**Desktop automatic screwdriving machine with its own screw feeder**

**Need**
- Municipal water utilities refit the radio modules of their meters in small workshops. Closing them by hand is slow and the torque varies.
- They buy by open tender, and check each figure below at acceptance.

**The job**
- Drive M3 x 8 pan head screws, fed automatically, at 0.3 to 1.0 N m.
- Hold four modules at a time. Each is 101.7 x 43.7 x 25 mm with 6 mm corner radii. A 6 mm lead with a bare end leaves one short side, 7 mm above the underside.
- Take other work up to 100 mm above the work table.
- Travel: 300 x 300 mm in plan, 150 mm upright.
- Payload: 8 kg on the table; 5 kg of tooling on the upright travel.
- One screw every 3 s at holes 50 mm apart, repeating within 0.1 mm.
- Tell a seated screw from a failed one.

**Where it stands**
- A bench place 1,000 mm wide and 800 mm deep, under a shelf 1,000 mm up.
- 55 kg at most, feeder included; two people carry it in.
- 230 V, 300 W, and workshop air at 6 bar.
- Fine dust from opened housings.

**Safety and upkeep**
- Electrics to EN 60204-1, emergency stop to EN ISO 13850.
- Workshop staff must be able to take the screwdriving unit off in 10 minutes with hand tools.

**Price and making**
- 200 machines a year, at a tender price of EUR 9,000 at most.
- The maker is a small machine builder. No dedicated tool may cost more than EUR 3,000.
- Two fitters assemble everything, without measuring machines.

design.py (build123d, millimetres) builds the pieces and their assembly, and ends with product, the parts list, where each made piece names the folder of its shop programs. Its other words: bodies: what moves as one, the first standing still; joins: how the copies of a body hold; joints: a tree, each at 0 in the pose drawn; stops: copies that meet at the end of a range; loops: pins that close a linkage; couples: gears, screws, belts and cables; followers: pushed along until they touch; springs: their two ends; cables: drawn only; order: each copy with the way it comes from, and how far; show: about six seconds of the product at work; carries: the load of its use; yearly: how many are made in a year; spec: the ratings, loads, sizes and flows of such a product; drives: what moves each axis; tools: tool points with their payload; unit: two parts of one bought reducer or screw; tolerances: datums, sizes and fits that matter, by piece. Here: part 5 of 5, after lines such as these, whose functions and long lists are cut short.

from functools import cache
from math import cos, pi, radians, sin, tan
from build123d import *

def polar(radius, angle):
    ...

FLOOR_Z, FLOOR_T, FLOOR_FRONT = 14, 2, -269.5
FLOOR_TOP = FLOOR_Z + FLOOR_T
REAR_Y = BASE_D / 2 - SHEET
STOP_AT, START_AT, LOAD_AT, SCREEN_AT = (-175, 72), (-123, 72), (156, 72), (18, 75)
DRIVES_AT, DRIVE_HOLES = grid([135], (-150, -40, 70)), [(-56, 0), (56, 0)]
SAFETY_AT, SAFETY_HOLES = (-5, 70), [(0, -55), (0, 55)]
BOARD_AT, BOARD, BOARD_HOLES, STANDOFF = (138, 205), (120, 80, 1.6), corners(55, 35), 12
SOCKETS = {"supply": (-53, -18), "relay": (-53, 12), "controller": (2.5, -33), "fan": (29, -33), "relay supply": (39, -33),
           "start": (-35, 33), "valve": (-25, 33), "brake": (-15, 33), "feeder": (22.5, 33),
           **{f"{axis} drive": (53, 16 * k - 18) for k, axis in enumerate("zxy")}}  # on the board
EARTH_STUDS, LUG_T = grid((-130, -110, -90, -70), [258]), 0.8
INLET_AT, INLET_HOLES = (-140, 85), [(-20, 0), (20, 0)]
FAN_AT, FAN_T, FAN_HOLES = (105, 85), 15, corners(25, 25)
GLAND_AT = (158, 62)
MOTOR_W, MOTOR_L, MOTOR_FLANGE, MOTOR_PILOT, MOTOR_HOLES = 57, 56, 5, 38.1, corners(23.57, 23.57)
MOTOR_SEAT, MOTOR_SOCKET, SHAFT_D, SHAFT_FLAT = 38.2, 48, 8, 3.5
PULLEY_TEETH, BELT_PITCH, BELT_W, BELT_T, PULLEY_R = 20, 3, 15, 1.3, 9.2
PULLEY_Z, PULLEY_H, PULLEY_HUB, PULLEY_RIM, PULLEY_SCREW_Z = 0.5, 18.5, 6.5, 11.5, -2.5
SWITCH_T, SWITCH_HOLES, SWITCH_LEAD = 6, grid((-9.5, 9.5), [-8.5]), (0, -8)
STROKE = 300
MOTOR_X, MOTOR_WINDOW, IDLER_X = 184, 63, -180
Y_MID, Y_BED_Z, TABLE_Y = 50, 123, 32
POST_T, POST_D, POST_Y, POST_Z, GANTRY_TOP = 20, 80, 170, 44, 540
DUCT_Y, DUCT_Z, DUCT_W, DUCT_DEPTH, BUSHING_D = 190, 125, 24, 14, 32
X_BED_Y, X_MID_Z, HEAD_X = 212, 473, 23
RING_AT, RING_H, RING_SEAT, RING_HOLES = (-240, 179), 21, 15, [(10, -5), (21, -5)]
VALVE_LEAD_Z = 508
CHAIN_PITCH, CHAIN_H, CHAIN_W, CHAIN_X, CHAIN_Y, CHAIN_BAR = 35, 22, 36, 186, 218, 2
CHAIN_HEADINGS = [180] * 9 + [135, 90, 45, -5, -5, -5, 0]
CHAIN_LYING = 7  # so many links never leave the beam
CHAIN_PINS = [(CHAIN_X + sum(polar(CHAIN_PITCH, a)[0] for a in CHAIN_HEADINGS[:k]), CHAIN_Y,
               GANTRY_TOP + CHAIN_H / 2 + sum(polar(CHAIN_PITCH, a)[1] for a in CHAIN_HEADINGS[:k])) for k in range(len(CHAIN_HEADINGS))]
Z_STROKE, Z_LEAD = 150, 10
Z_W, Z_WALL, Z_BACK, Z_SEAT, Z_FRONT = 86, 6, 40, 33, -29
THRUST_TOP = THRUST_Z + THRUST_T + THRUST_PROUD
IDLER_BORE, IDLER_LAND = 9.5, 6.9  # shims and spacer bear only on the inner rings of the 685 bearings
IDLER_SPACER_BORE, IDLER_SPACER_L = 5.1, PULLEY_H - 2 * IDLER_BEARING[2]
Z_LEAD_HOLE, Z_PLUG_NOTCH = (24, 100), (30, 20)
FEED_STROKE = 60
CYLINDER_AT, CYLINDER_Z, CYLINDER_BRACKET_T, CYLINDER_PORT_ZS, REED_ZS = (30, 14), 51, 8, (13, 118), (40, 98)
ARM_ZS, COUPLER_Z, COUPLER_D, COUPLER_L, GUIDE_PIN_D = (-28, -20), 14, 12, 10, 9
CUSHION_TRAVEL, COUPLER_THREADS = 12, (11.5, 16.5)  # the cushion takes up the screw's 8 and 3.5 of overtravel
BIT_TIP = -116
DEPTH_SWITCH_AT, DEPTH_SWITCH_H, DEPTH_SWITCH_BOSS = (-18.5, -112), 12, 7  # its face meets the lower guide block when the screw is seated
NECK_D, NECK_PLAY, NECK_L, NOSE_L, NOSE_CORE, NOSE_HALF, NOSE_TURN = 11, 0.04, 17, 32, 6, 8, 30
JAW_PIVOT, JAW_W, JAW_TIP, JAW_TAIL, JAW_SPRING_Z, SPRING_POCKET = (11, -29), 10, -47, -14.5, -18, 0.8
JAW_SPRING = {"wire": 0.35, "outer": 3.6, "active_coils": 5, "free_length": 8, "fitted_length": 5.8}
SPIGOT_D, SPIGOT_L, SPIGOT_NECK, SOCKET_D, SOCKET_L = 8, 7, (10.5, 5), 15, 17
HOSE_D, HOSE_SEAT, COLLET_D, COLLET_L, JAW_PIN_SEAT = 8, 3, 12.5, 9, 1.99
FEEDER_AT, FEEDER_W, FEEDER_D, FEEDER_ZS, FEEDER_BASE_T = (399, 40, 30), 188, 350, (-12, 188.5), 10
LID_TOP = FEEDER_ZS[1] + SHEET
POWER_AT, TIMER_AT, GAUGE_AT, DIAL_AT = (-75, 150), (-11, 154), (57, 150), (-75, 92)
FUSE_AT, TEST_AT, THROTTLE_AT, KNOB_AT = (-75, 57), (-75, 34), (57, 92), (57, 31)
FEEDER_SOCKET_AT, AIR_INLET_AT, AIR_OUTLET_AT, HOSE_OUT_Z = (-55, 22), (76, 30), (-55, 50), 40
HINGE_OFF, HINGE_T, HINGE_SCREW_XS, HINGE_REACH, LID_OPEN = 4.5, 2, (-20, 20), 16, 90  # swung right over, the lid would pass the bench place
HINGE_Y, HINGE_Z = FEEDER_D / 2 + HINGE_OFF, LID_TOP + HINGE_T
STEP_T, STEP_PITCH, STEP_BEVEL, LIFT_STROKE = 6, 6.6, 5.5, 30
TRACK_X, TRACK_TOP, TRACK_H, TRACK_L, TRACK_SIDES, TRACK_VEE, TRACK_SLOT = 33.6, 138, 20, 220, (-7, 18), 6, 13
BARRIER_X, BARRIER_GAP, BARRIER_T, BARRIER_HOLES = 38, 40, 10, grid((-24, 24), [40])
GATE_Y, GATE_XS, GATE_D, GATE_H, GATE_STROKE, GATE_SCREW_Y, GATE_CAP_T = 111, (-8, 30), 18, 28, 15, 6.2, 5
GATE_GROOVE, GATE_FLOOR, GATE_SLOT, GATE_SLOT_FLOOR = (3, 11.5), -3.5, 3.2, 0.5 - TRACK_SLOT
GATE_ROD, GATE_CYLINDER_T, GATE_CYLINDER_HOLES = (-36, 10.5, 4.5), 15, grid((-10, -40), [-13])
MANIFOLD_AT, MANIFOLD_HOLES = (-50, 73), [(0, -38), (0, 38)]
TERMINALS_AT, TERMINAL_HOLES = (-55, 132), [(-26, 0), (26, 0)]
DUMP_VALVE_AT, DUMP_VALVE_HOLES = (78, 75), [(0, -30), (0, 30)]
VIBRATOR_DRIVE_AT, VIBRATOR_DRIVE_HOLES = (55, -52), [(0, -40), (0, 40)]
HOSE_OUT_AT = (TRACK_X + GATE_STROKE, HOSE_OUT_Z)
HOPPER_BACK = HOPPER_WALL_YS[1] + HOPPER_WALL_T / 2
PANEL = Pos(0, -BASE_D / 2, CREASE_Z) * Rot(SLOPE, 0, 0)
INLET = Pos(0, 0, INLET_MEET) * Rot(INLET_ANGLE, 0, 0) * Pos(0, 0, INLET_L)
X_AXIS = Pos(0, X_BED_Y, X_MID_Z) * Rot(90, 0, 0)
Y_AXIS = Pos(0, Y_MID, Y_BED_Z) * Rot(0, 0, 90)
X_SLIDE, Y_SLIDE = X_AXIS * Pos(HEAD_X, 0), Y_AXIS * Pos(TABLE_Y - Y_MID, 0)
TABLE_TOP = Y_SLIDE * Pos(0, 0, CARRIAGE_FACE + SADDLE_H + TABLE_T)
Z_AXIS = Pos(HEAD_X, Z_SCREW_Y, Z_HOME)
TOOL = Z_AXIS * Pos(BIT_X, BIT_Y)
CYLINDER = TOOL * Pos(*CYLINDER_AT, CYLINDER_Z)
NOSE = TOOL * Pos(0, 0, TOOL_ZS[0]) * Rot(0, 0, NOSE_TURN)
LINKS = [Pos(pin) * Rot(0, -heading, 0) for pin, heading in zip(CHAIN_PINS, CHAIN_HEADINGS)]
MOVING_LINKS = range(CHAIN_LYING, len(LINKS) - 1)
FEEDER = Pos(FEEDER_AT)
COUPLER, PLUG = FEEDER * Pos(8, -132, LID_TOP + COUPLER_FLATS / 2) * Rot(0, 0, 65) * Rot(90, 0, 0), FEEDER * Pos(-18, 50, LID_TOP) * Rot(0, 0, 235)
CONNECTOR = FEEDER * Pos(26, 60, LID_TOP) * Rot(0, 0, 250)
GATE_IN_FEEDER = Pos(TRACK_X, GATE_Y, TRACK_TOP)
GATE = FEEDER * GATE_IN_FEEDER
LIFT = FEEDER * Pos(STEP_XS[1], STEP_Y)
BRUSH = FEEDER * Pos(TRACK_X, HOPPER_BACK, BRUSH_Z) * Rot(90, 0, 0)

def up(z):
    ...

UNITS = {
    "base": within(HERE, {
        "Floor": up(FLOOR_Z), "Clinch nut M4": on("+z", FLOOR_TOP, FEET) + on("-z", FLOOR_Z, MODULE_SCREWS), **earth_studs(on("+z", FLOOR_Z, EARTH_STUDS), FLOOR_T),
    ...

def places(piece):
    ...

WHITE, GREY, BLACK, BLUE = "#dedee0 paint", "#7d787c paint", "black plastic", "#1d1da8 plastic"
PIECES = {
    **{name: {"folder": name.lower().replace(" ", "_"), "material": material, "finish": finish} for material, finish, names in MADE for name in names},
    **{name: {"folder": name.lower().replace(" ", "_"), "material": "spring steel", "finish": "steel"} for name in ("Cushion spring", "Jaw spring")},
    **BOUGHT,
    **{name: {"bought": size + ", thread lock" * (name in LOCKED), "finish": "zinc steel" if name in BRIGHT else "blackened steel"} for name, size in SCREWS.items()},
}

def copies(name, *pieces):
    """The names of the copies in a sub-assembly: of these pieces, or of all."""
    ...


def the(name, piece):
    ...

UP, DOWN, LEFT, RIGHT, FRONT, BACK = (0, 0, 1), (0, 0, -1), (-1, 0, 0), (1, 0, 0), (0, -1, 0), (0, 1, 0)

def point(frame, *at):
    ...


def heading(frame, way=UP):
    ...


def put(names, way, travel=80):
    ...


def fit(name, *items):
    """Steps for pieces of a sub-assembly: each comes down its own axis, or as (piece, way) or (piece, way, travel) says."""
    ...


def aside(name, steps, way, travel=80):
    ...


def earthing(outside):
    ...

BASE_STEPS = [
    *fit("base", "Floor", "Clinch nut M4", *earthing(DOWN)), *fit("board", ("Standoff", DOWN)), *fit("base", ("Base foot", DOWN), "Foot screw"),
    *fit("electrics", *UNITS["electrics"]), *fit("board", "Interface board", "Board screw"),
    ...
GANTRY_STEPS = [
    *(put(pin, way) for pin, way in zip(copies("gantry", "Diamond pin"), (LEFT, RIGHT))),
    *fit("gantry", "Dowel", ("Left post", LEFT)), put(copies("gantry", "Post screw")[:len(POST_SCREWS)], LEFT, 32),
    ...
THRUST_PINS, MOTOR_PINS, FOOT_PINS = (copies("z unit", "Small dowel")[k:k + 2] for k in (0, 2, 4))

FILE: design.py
THRUST_STEPS = [
    *fit("z unit", "Thrust block"), put(THRUST_PINS, BACK), *(put([f"Thrust inner ring-{k}", f"Thrust outer ring-{k}"], UP) for k in (1, 2)),
    *fit("z unit", "Bearing retainer", "Retainer screw", "Buffer", "Home switch", "Switch screw"),
]
Z_STEPS = [
    *fit("z unit", ("Z body", FRONT), "Z body screw", ("Z rail", FRONT), "Rail screw"),
    put(copies("z slide", "Guide block")[::2], UP, 240), put(copies("z slide", "Guide block")[1::2], UP, 240), *fit("z slide", ("Z plate", FRONT), "Slide screw"),
    *aside("ball screw", [put(["Ball screw-1", "Ball nut-1"], UP), *fit("z slide", ("Nut block", DOWN, 260), "Ball nut screw", "Small dowel", "Switch target"),
                          put(["Tail inner ring-1", "Tail outer ring-1"], DOWN),  # pressed on by its inner ring
                          *aside("thrust block", THRUST_STEPS, UP), *fit("z rotor", "Bearing spacer", "Bearing lock nut", "Coupling")], FRONT),
    *aside("z motor plate", [*fit("z unit", "Z motor plate"), put(MOTOR_PINS, BACK)], FRONT), *fit("z unit", "Z mount screw"),
    put(["Z motor-1", "Z motor rotor-1"], UP, 100), *fit("z unit", ("Motor screw", UP, 110)), *fit("z rotor", "Coupling screw"),
    *aside("z foot", [*fit("z unit", "Z foot", ("Buffer pad", UP)), put(FOOT_PINS, UP)], DOWN), *fit("z unit", "Z foot screw"),
    *fit("z slide", "Nut block screw"),  # last, so that the nut takes its place from the screw
    *fit("z unit", "Head grommet", "Z cap", ("Z cover", FRONT), "Case screw", "Z cover screw", "Z strip screw", ("Chain shelf", BACK), "Shelf screw"),
    *({"put": [link], "in_place": "opened"} for link in ("Chain end-1", *(f"Chain link-{k}" for k in range(1, len(LINKS) - 1)), "Chain end-2")),  # the links snap together
    *fit("lying chain", "Chain screw"), *fit("chain head", "Short chain screw"),
]
NOSE_STEPS = [*fit("nose", "Nose", "Jaw spring"), put("Jaw-1", heading(NOSE, LEFT)), put("Jaw-2", heading(NOSE, RIGHT)), *fit("nose", "Jaw pin")]
DRIVER_STEPS = [
    *fit("tool plate", "Tool plate", ("Cylinder bracket", FRONT), ("Nose bracket", FRONT), "Bracket screw", "Driver rail", "Rail screw", ("Depth switch", FRONT), "Sensor screw"),
    *(put(guide, UP, 120) for guide in copies("driver", "Guide block")[::-1]),
    *aside("cylinder", [put(["Feed cylinder-1", "Feed piston-1"], UP), *fit("cylinder", "Throttle elbow"), {"put": copies("cylinder", "Reed switch"), "in_place": "opened"}], UP),
    *fit("cylinder", ("Cylinder nut", DOWN)), *fit("piston", *((piece, DOWN) for piece in ("Rod nut", "Rod coupler", "Cushion spring"))),
    *fit("driver", ("Driver slide", FRONT), "Slide screw"), *fit("piston", "Cushion screw"),
    put(copies("driver", "Screwdriver", "Screwdriver lever", "Torque nut", "Screwdriver plug") + copies("spindle"), FRONT) | {"path": [[0, 0, 6], [0, -80, 0]]},
    *fit("driver", ("Driver clamp", FRONT), "Driver clamp screw"), *aside("nose", NOSE_STEPS, DOWN), *fit("tool plate", "Set screw"), *fit("nose", "Hose spigot", "Hose collet"),
]
TOOL_STEPS = [*aside("slide plate", fit("slide plate", "Slide plate", "Small dowel"), FRONT), *fit("slide plate", "Slide plate screw"),
              *aside("driver set", DRIVER_STEPS, FRONT), *fit("tool plate", "Tool plate screw")]
PANEL_STEPS = [
    *aside("console", [*fit("console", "Console", ("Earth stud", DOWN, 20), ("Earth terminal", UP, 12), ("Earth nut", UP, 12)),
                       put(copies("panel", "Touchscreen", "Touchscreen glass"), heading(PANEL)), *fit("panel", "Emergency stop button"),
                       put(copies("panel", "Start button", "Start cap"), heading(PANEL)), put(copies("panel", "Load button", "Load cap"), heading(PANEL)),
                       *fit("panel", "Touchscreen screw", "Panel nut M22", "Panel nut M19", "Panel nut M12")], FRONT, 120),
    *fit("console", "Console screw", "Panel screw"),
    *aside("rear panel", fit("rear", "Rear panel", "Clinch nut M3", *earthing(BACK), ("Mains inlet", BACK), "Cover screw", "Fan", "Fan screw", "Fan nut", "Cable gland", "Gland nut"), BACK),
    *fit("rear", "Panel screw"),
]
FEEDER_STEPS = [
    *fit("feeder", "Feeder base", ("Feeder foot", DOWN), "Foot screw", "Valve manifold", "Terminal block", "Dump valve", "Vibrator drive", "Panel screw", ("Vibrator", UP)),
    *aside("lift", [put(["Lift cylinder-1", "Lift piston-1"], UP), *fit("feeder", "Throttle elbow"), *fit("lift", "Lift yoke", "Yoke screw", "Lower lifter", "Upper lifter", "Lifter screw")], UP, 130),
    *fit("escapement", "Stand foot"), *fit("feeder", "Works screw"), *aside("track", fit("track", "Track", "Track stop"), UP), *fit("track", "Track cover", "Track screw"),
    *aside("escapement", [*fit("escapement", "Escapement stand", ("Escapement block", FRONT), "Hose spigot", "Hose collet"),
                          *aside("shuttle", [put(["Shuttle cylinder-1", "Shuttle piston-1"], UP), *(put(copy, RIGHT) for copy in ("Shuttle nut-1", "Shuttle-1", "Shuttle nut-2"))], UP),
                          *fit("escapement", "Escapement screw", "Escapement cap", "Escapement cap screw", "Air fitting", "Throttle elbow")], BACK),
    *fit("escapement", "Stand screw"),
    *aside("hopper", [put("Hopper wall-2", UP), put(["Brush motor-1", "Brush shaft-1"], BACK), *fit("brush motor", "Brush motor screw"), *fit("brush", "Brush"),
                      *fit("hopper", *((piece, FRONT) for piece in ("Return block", "Fixed step", "Fence", "Hopper chute"))), put("Hopper wall-1", FRONT),
                      *fit("hopper", "Hopper screw", "Return screw", "Lock nut", ("Track sensor", BACK), "Sensor screw")], UP, 170),
    *fit("hopper", "Hopper foot screw"),
    *aside("feeder front", [*fit("feeder", "Feeder front"), *fit("front nuts", "Clinch nut M3"),
                            put(copies("feeder panel", "Feeder timer", "Timer display"), FRONT), put(copies("feeder panel", "Feeder gauge", "Gauge dial"), FRONT),
                            *fit("feeder panel", "Feeder switch", "Vibration dial", "Feeder fuse", "Test button", "Blow throttle",
                                 "Panel nut M10", "Panel nut M22", "Panel nut M40", ("Regulator", BACK), "Feeder regulator nut")], FRONT),
    *aside("feeder rear", [*fit("feeder", "Feeder rear"), *fit("rear nuts", "Clinch nut M3"),
                           *fit("feeder", "Feeder socket", "Panel nut M16", "Air inlet", "Air outlet", "Panel nut M12", "Hose grommet")], BACK),
    *fit("feeder", "Case screw", "Feeder plug"), *fit("hopper", "Feeder deck", "Case screw"),
    put("Feeder side-1", LEFT, 30), put("Feeder side-2", RIGHT, 30), *fit("feeder", "Cover screw"),
    *aside("lid", [*fit("lid", "Feeder lid", "Clinch nut M3", "Handle", "Panel screw"), put(["Hinge frame leaf-1", "Hinge lid leaf-1"], UP), *fit("lid", "Hinge screw")], UP), *fit("feeder", ("Lid stop", BACK), "Lid stop screw"),
    put(copies("cords"), UP),
]


# ======== Cables, tubes and the feed hose

def bent(radius, *stretches):
    """Points and directions along legs with rounded corners; a stretch is a body and its corner points."""
    way = [(body, Vector(p)) for body, *points in stretches for p in points]
    through = [(*way[0], way[1][1] - way[0][1])]
    for k, ((_, a), (body, b), (_, c)) in enumerate(zip(way, way[1:], way[2:])):
        room = min((b - a).length * (0.5 if k else 0.9), (c - b).length * (0.5 if k < len(way) - 3 else 0.9))
        reach = min(room, radius * tan(radians((b - a).get_angle(c - b) / 2)))
        for leg, sign in ((b - a, -1), (c - b, 1)):
            at = b + leg.normalized() * sign * reach
            if (at - through[-1][1]).length > 1:
                through.append((body, at, leg))
    through.append((*way[-1], way[-1][1] - way[-2][1]))
    return [[body, [round(v, 1) for v in at], [round(v, 3) for v in leg.normalized()]] for body, at, leg in through]


def cable(d, finish, *runs):
    return {"d": d, "finish": finish, "through": sum(runs, [])}


def wire(d, finish, *points):
    return cable(d, finish, bent(5 * d, ("frame", *points)))


def jumper(d, finish, start, end, height):
    """From one upright terminal over to another."""
    return wire(d, finish, start, (*start[:2], height), (*end[:2], height), end)


def earth_wire(stud, height, *points):
    x, y = EARTH_STUDS[stud]
    return wire(2.5, "#7fae2a plastic", (x, y - 4.5, FLOOR_TOP + 1), (x, y - 4.5, height), *points)


def socket(name, pin=0, above=0):
    return point(Pos(*BOARD_AT, FLOOR_Z + STANDOFF) * Pos(*SOCKETS[name], BOARD[2]), pin, 0, above)


def panel_lead(d, start, at, depth):
    return wire(d, LEAD, start, (*start[:2], 76), point(PANEL, *at, -depth - 35), point(PANEL, *at, -depth))


def up_the_post(start, x, y, z):
    """From a terminal through the base's side into the duct of a post."""
    return start, (*start[:2], z - 45), (0.65 * x, y - 25, z - 45), (0.8 * x, y, z), (x, y, z)


def to_the_head(d, finish, lane, approach, *beyond):
    """Over the beam's end, through the drag chain in a lane (across, up), and on from its moving end."""
    y, z = CHAIN_Y + lane[0], CHAIN_PINS[0][2] - lane[1]
    entry = bent(5 * d, ("frame", *approach, (CHAIN_X + 2, y, z + 21), (CHAIN_X - 24, y, z), (CHAIN_X - 42, y, z)))
    bodies = ["frame"] * CHAIN_LYING + [f"link {k}" for k in MOVING_LINKS]
    inside = [[body, point(link, CHAIN_PITCH / 2, *lane), heading(link, RIGHT)] for body, link in list(zip(bodies, LINKS))[CHAIN_LYING - 1:]]
    leaving = ("head", *(point(LINKS[-1], x, *lane) for x in (CHAIN_PITCH / 2, 2 * CHAIN_PITCH)))
    return cable(d, finish, entry, inside, bent(80, leaving, *beyond))


def in_feeder(d, finish, *points):
    return wire(d, finish, *(point(FEEDER, *p) for p in points))


def from_terminal(d, finish, x, height, *points):
    return in_feeder(d, finish, (x, TERMINAL_ROW, 12), (x, TERMINAL_ROW, height), *points)


def coil(d, centre, radius, turns, start, low):
    """The corner points of loose turns on the feeder's lid."""
    spots = [(polar(radius - 1.2 * d * (1 - cos(k * pi / 6)) / 2, start - 60 * k), low + d / 2 + 0.45 * d * k / 6) for k in range(6 * turns)]
    return [point(FEEDER, centre[0] + x, centre[1] + 1.2 * y, LID_TOP + z) for (x, y), z in spots]


LEAD, GREY_LEAD, TUBE, RED_LEAD = "black rubber", "#55565a plastic", "#c9c9c6 plastic", "#b02020 plastic"
BAR_LUG, CONSOLE_LUG, REAR_LUG = (UNITS[name]["Earth terminal"][0] for name in ("frame earth", "console", "rear"))
DRIVE_TERMINALS = [(x, y + 32, FLOOR_TOP + 24) for x, y in DRIVES_AT]
ELBOWS = [CYLINDER * Pos(17.6, 0, z - 22) for z in CYLINDER_PORT_ZS]
X_PLUG, Y_PLUG, Z_PLUG = (motor * Pos(MOTOR_W / 2 - 4, 0, -MOTOR_SOCKET) for motor in places("Stepper motor")[::-1] + places("Z motor"))
OUTLET, HEAD_HOLE = UNITS["escapement"]["Hose spigot"][0], Z_AXIS * Pos(Z_LEAD_HOLE[0], Z_BACK, Z_LEAD_HOLE[1])
Y_HOME_LEAD, X_HOME_LEAD, Z_HOME_LEAD = (switch * Pos(SWITCH_LEAD) for switch in places("Home switch"))
DEPTH_LEAD = places("Depth switch")[0] * up(DEPTH_SWITCH_BOSS)
SAFETY_ROW, TERMINAL_ROW, VIBRATOR_ROW = (SAFETY_AT[1] + 45, FLOOR_TOP + 16), TERMINALS_AT[1] + 7, VIBRATOR_DRIVE_AT[1] + 30

# Rails: 230 V 1.3 A from the fused, switched inlet; earth to its own stud in the floor, from which wires bond frame, console and rear panel.
#   24 V 8.8 A from the power supply to the interface board, which fuses three branches:
#   +24V, 2 A fuse: controller, touchscreen, fan, sensors and the safety relay (0.8 A).
#   MOTOR, 7.5 A fuse, behind the safety relay's first contact and a soft start: three drives (1.8 A each).
#   RUN, 2 A fuse, behind its second contact: Z brake, valves, feeder and the dump valve, which vents every cylinder when it drops (1.5 A).
#   30 V 2 A from the screwdriver's supply, whose 230 V goes through the third contact.
# Stop: the button's two contacts are the safety relay's two channels; after its release all stays off until the start button's second contact resets the relay.
# Motors: Z, X and Y steppers on drives 1, 2 and 3, four cores of 0.34 mm2 each; the Z lead has two more for the brake. Step and direction come from the controller.
# Board outputs: Z brake, feed valve, screwdriver start, and, through the grey lead, the lift, shuttle and blow valves and the brush; the dial sets the vibrator's own drive.
# Controller inputs: three home switches, two reed switches, depth switch, ring sensor, clutch signal, start and load buttons, RUN, and the feeder's track sensor, timer and test button.
#   The shuttle strokes only while the track sensor shows a queue; a screw counts as good when the depth switch is on before the clutch trips.
CABLES = [
    # Mains and earth
    wire(6, LEAD, (INLET_AT[0], 262, INLET_AT[1]), (INLET_AT[0], 200, INLET_AT[1]), (-185, 30, INLET_AT[1]), (-185, 30, 32)),
    jumper(5, LEAD, (-170, 30, 32), (-39, *SAFETY_ROW), 78), jumper(5, LEAD, (-31, *SAFETY_ROW), (-160, -40, 46), 72),
    earth_wire(0, 40, (INLET_AT[0], 235, 68), (INLET_AT[0], 262, 68)),
    earth_wire(1, 140, point(BAR_LUG, 0, 4.5, 25), point(BAR_LUG, 0, 4.5, 1)),
    earth_wire(2, 56, (-70, 200, 56), (-70, -240, 56), point(CONSOLE_LUG, 0, 14, 20), point(CONSOLE_LUG, 0, 4.5, 1)),
    earth_wire(3, 40, point(REAR_LUG, 0, 4.5, 25), point(REAR_LUG, 0, 4.5, 1)),
    # 24 V and signals in the base
    jumper(5, RED_LEAD, (-110, 30, 32), socket("supply"), 66),
    jumper(6, RED_LEAD, socket("relay"), (28, *SAFETY_ROW), 72), jumper(3, RED_LEAD, socket("relay supply"), (18, *SAFETY_ROW), 60),
    *(jumper(4, RED_LEAD, socket("zxy"[k] + " drive"), (x - 35, y, z), 66 + 2 * k) for k, (x, y, z) in enumerate(DRIVE_TERMINALS)),
    *(jumper(3, GREY_LEAD, (36 - 5 * k, -65, 34), (x - 15, y, z), 58) for k, (x, y, z) in enumerate(DRIVE_TERMINALS)),
    jumper(6, GREY_LEAD, (0, -65, 34), socket("controller"), 66),
    jumper(3, GREY_LEAD, (-135, -40, 46), socket("start"), 78),
    jumper(2.5, RED_LEAD, socket("brake"), (168, -118, 40), 88),
    *(wire(1.6, finish, socket("fan", pin), socket("fan", pin, 28), (FAN_AT[0] - 16 + pin, 250, 58), (FAN_AT[0] - 16 + pin, REAR_Y - 15, 58))
      for finish, pin in ((RED_LEAD, -1.25), (LEAD, 1.25))),
    panel_lead(5, (10, -65, 34), SCREEN_AT, 24), panel_lead(4, (-8, *SAFETY_ROW), STOP_AT, 42), panel_lead(3, (2, *SAFETY_ROW), (START_AT[0] + 4, START_AT[1]), 34),
    panel_lead(3, (-28, -65, 34), START_AT, 34), panel_lead(3, (18, -65, 34), LOAD_AT, 24),
    # Y motor and home switch
    wire(5, LEAD, (150, 102, 40), (150, 102, 82), point(Y_PLUG, 42, -60, 14), point(Y_PLUG, 42, 0, 0), point(Y_PLUG)),
    wire(2, LEAD, (-10, -65, 34), (-10, -65, 85), point(Y_HOME_LEAD, 59, 0, -19), point(Y_HOME_LEAD, 0, 0, -19), point(Y_HOME_LEAD)),
    # X motor and feed valve up the right post; X home switch and ring sensor up the left
    wire(5, LEAD, *up_the_post((165, -8, 40), 225, 198, 119), (225, 196, X_MID_Z + 6), (225, 276, X_MID_Z + 6), point(X_PLUG, 36, -41, 0), point(X_PLUG, 36, 0, 0), point(X_PLUG)),
    wire(3, LEAD, *up_the_post(socket("valve"), 226, DUCT_Y, 116), (226, DUCT_Y, VALVE_LEAD_Z), (250, DUCT_Y, VALVE_LEAD_Z),
         (280, 192, 465), (274, 194, 425), (254, 196, 430), (256, 197, 490), (250, 203, 500)),
    wire(2, LEAD, *up_the_post((-18, -65, 34), -225, 194, 125), point(X_HOME_LEAD, 0, 0, -20), point(X_HOME_LEAD)),
    wire(3, LEAD, *up_the_post((-35, -65, 34), -221, 184, 130), (-221, 184, GANTRY_TOP)),
    # Through the chain: Z motor and brake, Z home switch, reed and depth switches, screwdriver cord and the cylinder's two tubes
    to_the_head(5, LEAD, (-9, 0), (*up_the_post((175, -118, 40), 222, 183, 126), (222, 183, 572)),
                ("head", point(Z_PLUG, 58, 0, 0), point(Z_PLUG))),
    to_the_head(2, LEAD, (2, 2), (*up_the_post((-4, -65, 34), 219, 198, 132), (219, 198, 572)),
                ("head", point(HEAD_HOLE, 6, 58, 0), point(HEAD_HOLE, 0, -16, 0), point(Z_HOME_LEAD, 0, 0, -45), point(Z_HOME_LEAD))),
    to_the_head(2.5, LEAD, (2, -2), (*up_the_post((5, -65, 34), 219, 195, 132), (219, 195, 575)),
                ("head", (62, 200, 660), (72, 160, 690)), ("z slide", point(CYLINDER, 26, 20, 150), point(CYLINDER, 0, 11, 140), point(CYLINDER, 0, 11, REED_ZS[1] + 10))),
    cable(2.5, LEAD, bent(0, ("z slide", point(CYLINDER, 0, 11, REED_ZS[1] - 10), point(CYLINDER, 0, 11, REED_ZS[0] + 10)))),
    cable(2.5, LEAD, bent(7.5, ("z slide", point(DEPTH_LEAD, 0, 3, 0), point(DEPTH_LEAD, 0, 14, 0), point(DEPTH_LEAD, 60, 14, 0),
                              point(CYLINDER, 12, 28, 8), point(CYLINDER, 0, 11.5, 20), point(CYLINDER, 0, 11, REED_ZS[0] - 10)))),
    to_the_head(5, LEAD, (-3, 0), (*up_the_post((-120, -40, 46), 221, DUCT_Y, 126), (221, DUCT_Y, 572)),
                ("head", (80, 205, 592), (150, 160, 588), (94, 115, 645)), ("z slide", (102, 70, 840), (58, 55, 905)), ("driver", point(TOOL, 0, 0, 280), point(TOOL, 0, 0, 226))),
    to_the_head(4, TUBE, (7.5, 2.5), ((243, 188, 479), (243, 166, 479), (241, 196, 530), (240, 225, 560)),
                ("head", (70, 185, 580), (85, 155, 542), (138, 145, 552), (130, 130, 610)), ("z slide", point(ELBOWS[1], 4, 4, -30), point(ELBOWS[1]))),
    to_the_head(4, TUBE, (7.5, -2.5), ((243, 188, 461), (243, 158, 461), (246, 192, 532), (245, 226, 566)),
                ("head", (66, 190, 595), (84, 164, 560), (142, 152, 572), (134, 120, 532)), ("z slide", point(ELBOWS[0], 16, 6, -72), point(ELBOWS[0], 0, 0, -30), point(ELBOWS[0]))),
    # Air from the feeder, along the grey lead and behind the post to the regulator; and on to the valve
    wire(4, LEAD, point(FEEDER, AIR_OUTLET_AT[0], FEEDER_D / 2 + 11, AIR_OUTLET_AT[1]), (344, 250, 80), (343, 322, 21), (280, 339, 56), (226, 335, 62), (226, 256, 62), (226, 256, 340), (250, 262, 361), (261, 250, 361), (261, 227, 361)),
    wire(4, TUBE, (261, 173, 361), (261, 152, 361), (264, 160, 425), (243, 262, 435), (243, 262, 470), (243, 242, 470)),
    # Feed hose, from the escapement, behind the table's travel and through the ring sensor to the nose
    cable(HOSE_D, TUBE, [["frame", point(OUTLET, 0, 0, HOSE_SEAT), heading(OUTLET)]],
          bent(150, ("frame", point(OUTLET, 0, 0, SOCKET_L - 2), point(GATE, GATE_STROKE, GATE_SCREW_Y, HOSE_OUT_Z - TRACK_TOP), point(FEEDER, HOSE_OUT_AT[0], 270, HOSE_OUT_Z),
                     (440, 385, 12), (345, 390, 3), (290, 390, 42), (-40, 385, 42), (-215, 375, 297), (-250, 290, 390), (*RING_AT, 480), (*RING_AT, 605)),
               ("head", (-205, 158, 705), (-115, 100, 770), (-35, 45, 730)), ("z slide", (25, -3, 610), point(NOSE * INLET, 0, 0, 70), point(NOSE * INLET, 0, 0, SOCKET_L))),
          [["z slide", point(NOSE * INLET, 0, 0, HOSE_SEAT), heading(NOSE * INLET, DOWN)]]),
    # Grey lead from the board to its plug at the feeder
    wire(6, GREY_LEAD, socket("feeder"), (GLAND_AT[0], socket("feeder")[1], GLAND_AT[1]), (GLAND_AT[0], 345, GLAND_AT[1]), (280, 335, 58), (344, 322, 22), (344, 280, 52), point(places("Feeder plug")[0], 0, 0, 38)),
    # Leads in the feeder
    in_feeder(5, GREY_LEAD, (FEEDER_SOCKET_AT[0], 161, FEEDER_SOCKET_AT[1]), (FEEDER_SOCKET_AT[0], 150, FEEDER_SOCKET_AT[1]), (TERMINALS_AT[0], TERMINAL_ROW, 12)),
    from_terminal(3, LEAD, -68, 70, (-80, MANIFOLD_AT[1], 70), (-80, MANIFOLD_AT[1], 49)),
    from_terminal(2.5, LEAD, -46, 80, (-10, 70, 150), (13, 60, 160), (13, HOPPER_BACK + BARRIER_T, 160)),
    from_terminal(2.5, LEAD, -50, 70, (0, 96, 120), (8, 96, 157), (TRACK_X, 96, 157), (TRACK_X, HOPPER_BACK + 50, 157)),
    from_terminal(2.5, LEAD, -42, 40, (-20, 156, 60), (74, 156, 60), (74, DUMP_VALVE_AT[1] + 20, 60), (74, DUMP_VALVE_AT[1] + 20, 35)),
    from_terminal(4, LEAD, -62, 60, (-48, 0, 60), (-48, -122, 57), (FUSE_AT[0], -128, FUSE_AT[1]), (FUSE_AT[0], -147, FUSE_AT[1])),
    *(in_feeder(2, RED_LEAD, (a[0], near - FEEDER_D / 2, a[1]), (a[0], y, a[1]), (b[0], y, b[1]), (b[0], far - FEEDER_D / 2, b[1]))
      for a, near, b, far, y in ((FUSE_AT, 28, POWER_AT, 28, -118), (POWER_AT, 28, TIMER_AT, 36, -125), (TEST_AT, 20, TIMER_AT, 36, -114))),
    *(from_terminal(2, LEAD, x, z, (-44, 0, z), (-44, -112, z), (at[0] + 3, -120, at[1] - 2), (at[0] + 3, depth - FEEDER_D / 2, at[1] - 2))
      for x, z, at, depth in ((-57, 54, TEST_AT, 20), (-54, 67, TIMER_AT, 36))),
    from_terminal(2, RED_LEAD, -65, 54, (-56, 0, 54), (-56, -116, 50), (POWER_AT[0] - 4, -116, POWER_AT[1]), (POWER_AT[0] - 4, 28 - FEEDER_D / 2, POWER_AT[1])),
    *(in_feeder(2.5, finish, (at[0] + 2, depth - FEEDER_D / 2, at[1]), (at[0] + 2, -132, at[1]), (-30, -116, 82), (x, -116, z), (x, VIBRATOR_ROW, z), (x, VIBRATOR_ROW, 16))
      for finish, at, depth, x, z in ((RED_LEAD, POWER_AT, 28, 50, 46), (LEAD, DIAL_AT, 22, 44, 40))),
    in_feeder(3, LEAD, (58, VIBRATOR_ROW, 16), (58, VIBRATOR_ROW, 36), (58, -5, 36)),
    # Air in the feeder: inlet, dump valve, outlet, regulator, gauge, valves, both cylinders, and the blow line through its throttle
    in_feeder(6, BLUE, (AIR_INLET_AT[0], 155, AIR_INLET_AT[1]), (AIR_INLET_AT[0], DUMP_VALVE_AT[1] + 25, AIR_INLET_AT[1])),
    in_feeder(4, BLUE, (82, 70, 45), (82, 70, 72), (82, 150, 72), (-22, 150, 72), (-28, 114, 58), (-55, 116, 50), (-55, 157, 50)),
    in_feeder(4, BLUE, (85, DUMP_VALVE_AT[1] - 25, 25), (85, -126, 25), (10, -126, 14), (14, -158, 6), (38, -158, 12)),
    in_feeder(4, BLUE, (76, -158, 50), (86, -150, 64), (70, -122, 66), (-34, -122, 42), (-34, -20, 36), (-5, 10, 32), (-5, 45, 32), (-5, MANIFOLD_AT[1], 12), (-25, MANIFOLD_AT[1], 12)),
    in_feeder(4, BLUE, (46, -158, 42), (30, -155, 60), (35, -128, 150), (GAUGE_AT[0], -128, GAUGE_AT[1]), (GAUGE_AT[0], -149, GAUGE_AT[1])),
    *(wire(4, BLUE, point(FEEDER, x, 53, 49), point(FEEDER, x, 53, 70), point(FEEDER, -14, 4, z), point(elbow, 38, 0, 9), point(elbow, 22, 0, 9))
      for x, z, elbow in zip((-40, -30), (36, 46), UNITS["feeder"]["Throttle elbow"])),
    *(wire(4, BLUE, point(FEEDER, x, 93, 49), point(FEEDER, x, 93, 80), point(elbow, 62, 0, 9), point(elbow, 22, 0, 9)) for x, elbow in zip((-40, -30), UNITS["escapement"]["Throttle elbow"])),
    in_feeder(4, BLUE, (-56, MANIFOLD_AT[1], 49), (-56, MANIFOLD_AT[1], 66), (-54, -10, 64), (-50, -118, 64), (30, -120, 92), (THROTTLE_AT[0], -124, THROTTLE_AT[1]), (THROTTLE_AT[0], -145, THROTTLE_AT[1])),
    in_feeder(4, BLUE, (61, -150, 92), (86, -150, 92), (86, 90, 177), point(GATE_IN_FEEDER, GATE_STROKE, GATE_SCREW_Y, 39), point(GATE_IN_FEEDER, GATE_STROKE, GATE_SCREW_Y, 18)),
    cable(8, BLUE, bent(80, ("lid", point(COUPLER, 0, 0, -22), point(COUPLER, 0, 0, -75), *coil(8, (0, 50), 92, 8, 200, 0), point(FEEDER, 100, 20, LID_TOP + 26)))),
    cable(6, LEAD, bent(50, ("lid", point(PLUG, -18, 0, 10), point(PLUG, -40, 0, 14), *coil(6, (36, 48), 50, 5, 60, 25), point(CONNECTOR, -55, 0, 16), point(CONNECTOR, -30, 0, 9)))),
]

# ======== Motion


def joint(name, kind, carrier, moves, at, axis, **more):
    return {"name": name, "type": kind, "on": carrier, "moves": moves, "at": at, "axis": axis, **more}


def drive(name, by, rated, peak, speed, **more):
    return {"joint": name, "by": by, "rated": rated, "peak": peak, "speed": speed, **more}


def traverse(x):
    """The head goes by x and the chain rolls along: one link enters the bend as another leaves it."""
    turn = (CHAIN_HEADINGS[8] - CHAIN_HEADINGS[9]) * x / (2 * CHAIN_PITCH)
    return {"x": x, "link 7": 0, "link 8": max(turn, 0), "link 9": min(turn, 0), "link 12": -max(turn, 0)}


def screw_cycle(x, y, turns):
    """Move over a hole while the feeder sends a screw, go down, drive it, and come up."""
    return [
        {"move": {**traverse(x), "y": y, "shuttle": GATE_STROKE, "lift": LIFT_STROKE}, "seconds": 0.6},
        {"move": {"z": -135, "shuttle": 0, "lift": 0, "brush": 180 * turns}, "seconds": 0.55},
        {"move": {"feed": -FEED_STROKE, "spindle": 1440 * turns}, "seconds": 0.45},
        {"move": {"z": -70, "feed": 0}, "seconds": 0.3},
    ]


product = {
    "name": "Desktop automatic screwdriving robot with blow feeder",
    "yearly": 200,
    "pieces": PIECES,
    "bodies": {
        "frame": ["Floor-1"],
        "table": copies("y slide") + copies("saddle") + copies("table"),
        "head": copies("x slide") + copies("z unit") + copies("chain head"),
        "z slide": copies("z slide") + copies("slide plate") + copies("tool plate") + copies("cylinder") + copies("nose"),
        **{name: copies(name) for name in ("piston", "driver", "spindle", "left jaw", "right jaw", "x rotor", "x idler", "y rotor", "y idler", "z rotor", "lift", "shuttle", "brush")},
        "lid": copies("lid") + copies("cords"),
        **{f"link {k}": copies(f"link {k}") for k in MOVING_LINKS},
    },
    "joins": [
        # Clinched parts are swaged in, and the idler bearings are tight by the m6 of their axle; both are drawn at nominal size
        *([pin, seat, "press"] for name, piece, seat in (
            ("base", "Clinch nut M4", "Floor-1"), ("rear", "Clinch nut M3", "Rear panel-1"), ("lid", "Clinch nut M3", "Feeder lid-1"),
            ("front nuts", "Clinch nut M3", "Feeder front-1"), ("rear nuts", "Clinch nut M3", "Feeder rear-1"),
            ("base", "Earth stud", "Floor-1"), ("console", "Earth stud", "Console-1"), ("rear", "Earth stud", "Rear panel-1"),
            ("board", "Standoff", "Floor-1"), ("x slide", "Small dowel", "X carriage-1"), ("y slide", "Small dowel", "Y carriage-1"), ("z slide", "Small dowel", "Nut block-1"),
            ("saddle", "Dowel", "Saddle-1"), ("nose", "Jaw pin", "Nose-1"), ("table", "Dowel", "Table-1"), ("z rotor", "Tail inner ring", "Ball screw-1"),
            ("base", "Small dowel", "Bed bar-2"), ("gantry", "Small dowel", "Beam-1"), ("slide plate", "Small dowel", "Slide plate-1"),
            ("x slide", "Switch target", "X carriage-1"), ("y slide", "Switch target", "Y carriage-1"), ("z slide", "Switch target", "Nut block-1"),
            ("y fork", "Idler axle", "Idler fork-1"), ("x fork", "Idler axle", "Idler fork-2"), ("y idler", "Idler outer ring", "Idler-1"), ("x idler", "Idler outer ring", "Idler-2"),
            ("y fork", "Idler inner ring", "Idler axle-1"), ("x fork", "Idler inner ring", "Idler axle-2"), ("brush", "Brush", "Brush shaft-1")) for pin in copies(name, piece)),
        *([pin, "Base side-1" if at.position.X < 0 else "Base side-2", "press"]
          for name in ("base", "gantry") for piece in ("Dowel", "Diamond pin") for pin, at in zip(copies(name, piece), UNITS[name][piece])),
        *([pin, seat, "press"] for pins, seat in ((THRUST_PINS, "Thrust block-1"), (MOTOR_PINS, "Z motor plate-1"), (FOOT_PINS, "Z foot-1")) for pin in pins),
        *([f"Side bushing-{k}", f"Base side-{k}", "press"] for k in (1, 2)),
        *([pad, "Z foot-1", "glue"] for pad in copies("z unit", "Buffer pad")),
        *([switch, "Feed cylinder-1", "clamp"] for switch in copies("cylinder", "Reed switch")),
        ["Hose spigot-1", "Nose-1", "glue"], ["Hose spigot-2", "Escapement block-1", "glue"],  # retaining compound
        *([f"Hose collet-{k}", f"Hose spigot-{k}", "press"] for k in (1, 2)),
        ["Driver clamp-1", "Screwdriver-1", "clamp"],
        ["Touchscreen glass-1", "Touchscreen-1", "glue"], ["Gauge dial-1", "Feeder gauge-1", "glue"], ["Timer display-1", "Feeder timer-1", "glue"],
        *([end, "Feeder lid-1", "rests"] for end in copies("cords")),
    ],

    "joints": [
        joint("y", "slide", "frame", "table", point(Y_SLIDE), BACK, range=[Y_MID - TABLE_Y + way * STROKE / 2 for way in (-1, 1)]),
        joint("x", "slide", "frame", "head", point(X_SLIDE), RIGHT, range=[way * STROKE / 2 - HEAD_X for way in (-1, 1)]),
        joint("z", "slide", "head", "z slide", point(Z_AXIS), UP, range=[-Z_STROKE, 0]),
        joint("feed", "slide", "z slide", "piston", point(CYLINDER), UP, range=[-FEED_STROKE, 0]),
        joint("cushion", "slide", "piston", "driver", point(TOOL, *CYLINDER_AT, ARM_ZS[1]), UP, range=[0, CUSHION_TRAVEL], after={"feed": -FEED_STROKE}),
        joint("spindle", "hinge", "driver", "spindle", point(TOOL), DOWN),
        *(joint(f"{n} {wheel}", "hinge", "frame", f"{n} {wheel}", point(axis, x, 0, PULLEY_Z), heading(axis))
          for n, axis in (("x", X_AXIS), ("y", Y_AXIS)) for wheel, x in (("rotor", MOTOR_X), ("idler", IDLER_X))),
        joint("z rotor", "hinge", "head", "z rotor", point(Z_AXIS, 0, 0, THRUST_TOP), UP),
        *(joint(jaw, "hinge", "z slide", jaw, point(NOSE, way * JAW_PIVOT[0], 0, JAW_PIVOT[1]), heading(NOSE, (0, -way, 0)), range=[0, 10])
          for jaw, way in (("left jaw", -1), ("right jaw", 1))),
        joint("lift", "slide", "frame", "lift", point(LIFT), UP, range=[0, LIFT_STROKE]),
        joint("shuttle", "slide", "frame", "shuttle", point(GATE, *GATE_ROD), RIGHT, range=[0, GATE_STROKE]),
        joint("brush", "hinge", "frame", "brush", point(BRUSH), BACK),
        joint("lid", "hinge", "frame", "lid", point(FEEDER, 0, HINGE_Y, HINGE_Z), LEFT, range=[0, LID_OPEN], holds_by=["Hinge frame leaf-1", "Hinge lid leaf-1"]),
        *(joint(f"link {k}", "hinge", f"link {k - 1}" if k > CHAIN_LYING else "frame", f"link {k}", CHAIN_PINS[k], BACK, limp=True,
                range=[bend - CHAIN_HEADINGS[k - 1] + CHAIN_HEADINGS[k] for bend in (-10 * (k > CHAIN_LYING), 60)]) for k in MOVING_LINKS),
    ],
    "loops": [{"between": [f"link {MOVING_LINKS[-1]}", "head"], "at": CHAIN_PINS[-1], "axis": BACK}],
    "couples": [
        *({"follows": f"{n} rotor", "drive": n, "ratio": -360 / (PULLEY_TEETH * BELT_PITCH), "between": [the(f"{n} rotor", "Pulley"), the(f"{n} slide", "Belt clamp")], "belt": the(f"{n} axis", "Belt")} for n in "xy"),
        *({"follows": f"{n} idler", "drive": f"{n} rotor", "between": [the(f"{n} idler", "Idler"), the(f"{n} rotor", "Pulley")], "belt": the(f"{n} axis", "Belt")} for n in "xy"),
        {"follows": "z rotor", "drive": "z", "ratio": -360 / Z_LEAD, "between": ["Ball screw-1", "Ball nut-1"], "unit": True},
    ],
    "followers": [{"joint": jaw, "between": [the(jaw, "Jaw"), "Bit-1"], "toward": -1} for jaw in ("left jaw", "right jaw")],
    "stops": [*({"joint": jaw, "at": 0, "between": [the(jaw, "Jaw"), "Nose-1"]} for jaw in ("left jaw", "right jaw")),
              {"joint": "cushion", "at": 0, "between": ["Driver slide-1", "Cushion screw-1"]}, {"joint": "cushion", "at": CUSHION_TRAVEL, "between": ["Driver slide-1", "Rod coupler-1"]},
              {"joint": "lid", "at": LID_OPEN, "between": ["Feeder lid-1", "Lid stop-1"]}],
    "springs": [*({"copy": f"Jaw spring-{k}", "from": ["z slide", point(at)], "to": [jaw, point(at, 0, 0, JAW_SPRING["fitted_length"])]}
                  for k, jaw, at in zip((1, 2), ("left jaw", "right jaw"), UNITS["nose"]["Jaw spring"])),
                {"copy": "Cushion spring-1", "from": ["piston", point(TOOL, *CYLINDER_AT, COUPLER_Z)], "to": ["driver", point(TOOL, *CYLINDER_AT, ARM_ZS[1])]}],
    "drives": [
        drive("y", ["Stepper motor-1", "Stepper rotor-1"], 70, 120, 500),  # 0.7 N m at 500 rpm on a pitch radius of 9.55
        drive("x", ["Stepper motor-2", "Stepper rotor-2"], 70, 120, 500),
        drive("z", ["Z motor-1", "Z motor rotor-1"], 170, 600, 250, brake=True),  # 0.3 N m at 1500 rpm on a lead of 10
        drive("feed", ["Feed cylinder-1", "Feed piston-1"], 60, 100, 300),  # each cylinder pulling, at 0.35 and 0.6 MPa
        drive("spindle", ["Screwdriver-1", "Spindle-1"], 0.55, 1.6, 6000),
        drive("lift", ["Lift cylinder-1", "Lift piston-1"], 52, 90, 150),
        drive("shuttle", ["Shuttle cylinder-1", "Shuttle piston-1"], 23, 39, 200),
        drive("brush", ["Brush motor-1", "Brush shaft-1"], 0.15, 0.4, 600),
    ],
    # The 5 kg is what the Z slide may carry as a tool, the driver set included; the bit itself lifts nothing
    "tools": [{"on": "Bit-1", "at": point(TOOL, 0, 0, BIT_TIP), "payload_kg": 5}, {"on": "Table-1", "at": point(TABLE_TOP), "payload_kg": 8}],
    "cables": CABLES,
    "order": BASE_STEPS + GANTRY_STEPS + Z_STEPS + TOOL_STEPS + PANEL_STEPS + aside("feeder", FEEDER_STEPS, RIGHT),
    "show": [*screw_cycle(-41, -48, 1), {"move": traverse(0), "seconds": 0.25}, *screw_cycle(11, 12, 2), *screw_cycle(63, -48, 3),
             {"move": {**traverse(0), "y": -130, "z": 0}, "seconds": 0.7}, {"move": {"y": 0}, "seconds": 0.5}],
    # The spacer is as long as the idler's two shoulders lie apart, within the end play of its bearings
    "tolerances": {"Idler spacer": {"general": "ISO 2768-mK", "datums": [[(IDLER_SPACER_BORE + IDLER_LAND) / 4, 0, 0]],
                                    "features": [{"at": [(IDLER_SPACER_BORE + IDLER_LAND) / 4, 0, IDLER_SPACER_L], "place": 0.02}]}},
    "carries": [{"on": ["Table-1"], "newtons": 80}],
    "spec": {"grams": 44000, "volts": 230, "watts": 300,  # mass estimated: 35 kg for the robot and 9 kg for its feeder
             "flows": [{"of": "air", "bar": 0.3, "in": point(NOSE * INLET, 0, 0, 2), "out": point(NOSE, 0, 0, 1 - NOSE_L), "bore": 5.7},  # the screw's way through the nose
                       {"of": "air", "bar": 0.3, "in": point(GATE, GATE_STROKE, GATE_SCREW_Y, GATE_FLOOR / 2), "out": point(OUTLET, 0, 0, 1), "open": {"shuttle": GATE_STROKE}}]},  # and out of the escapement
}
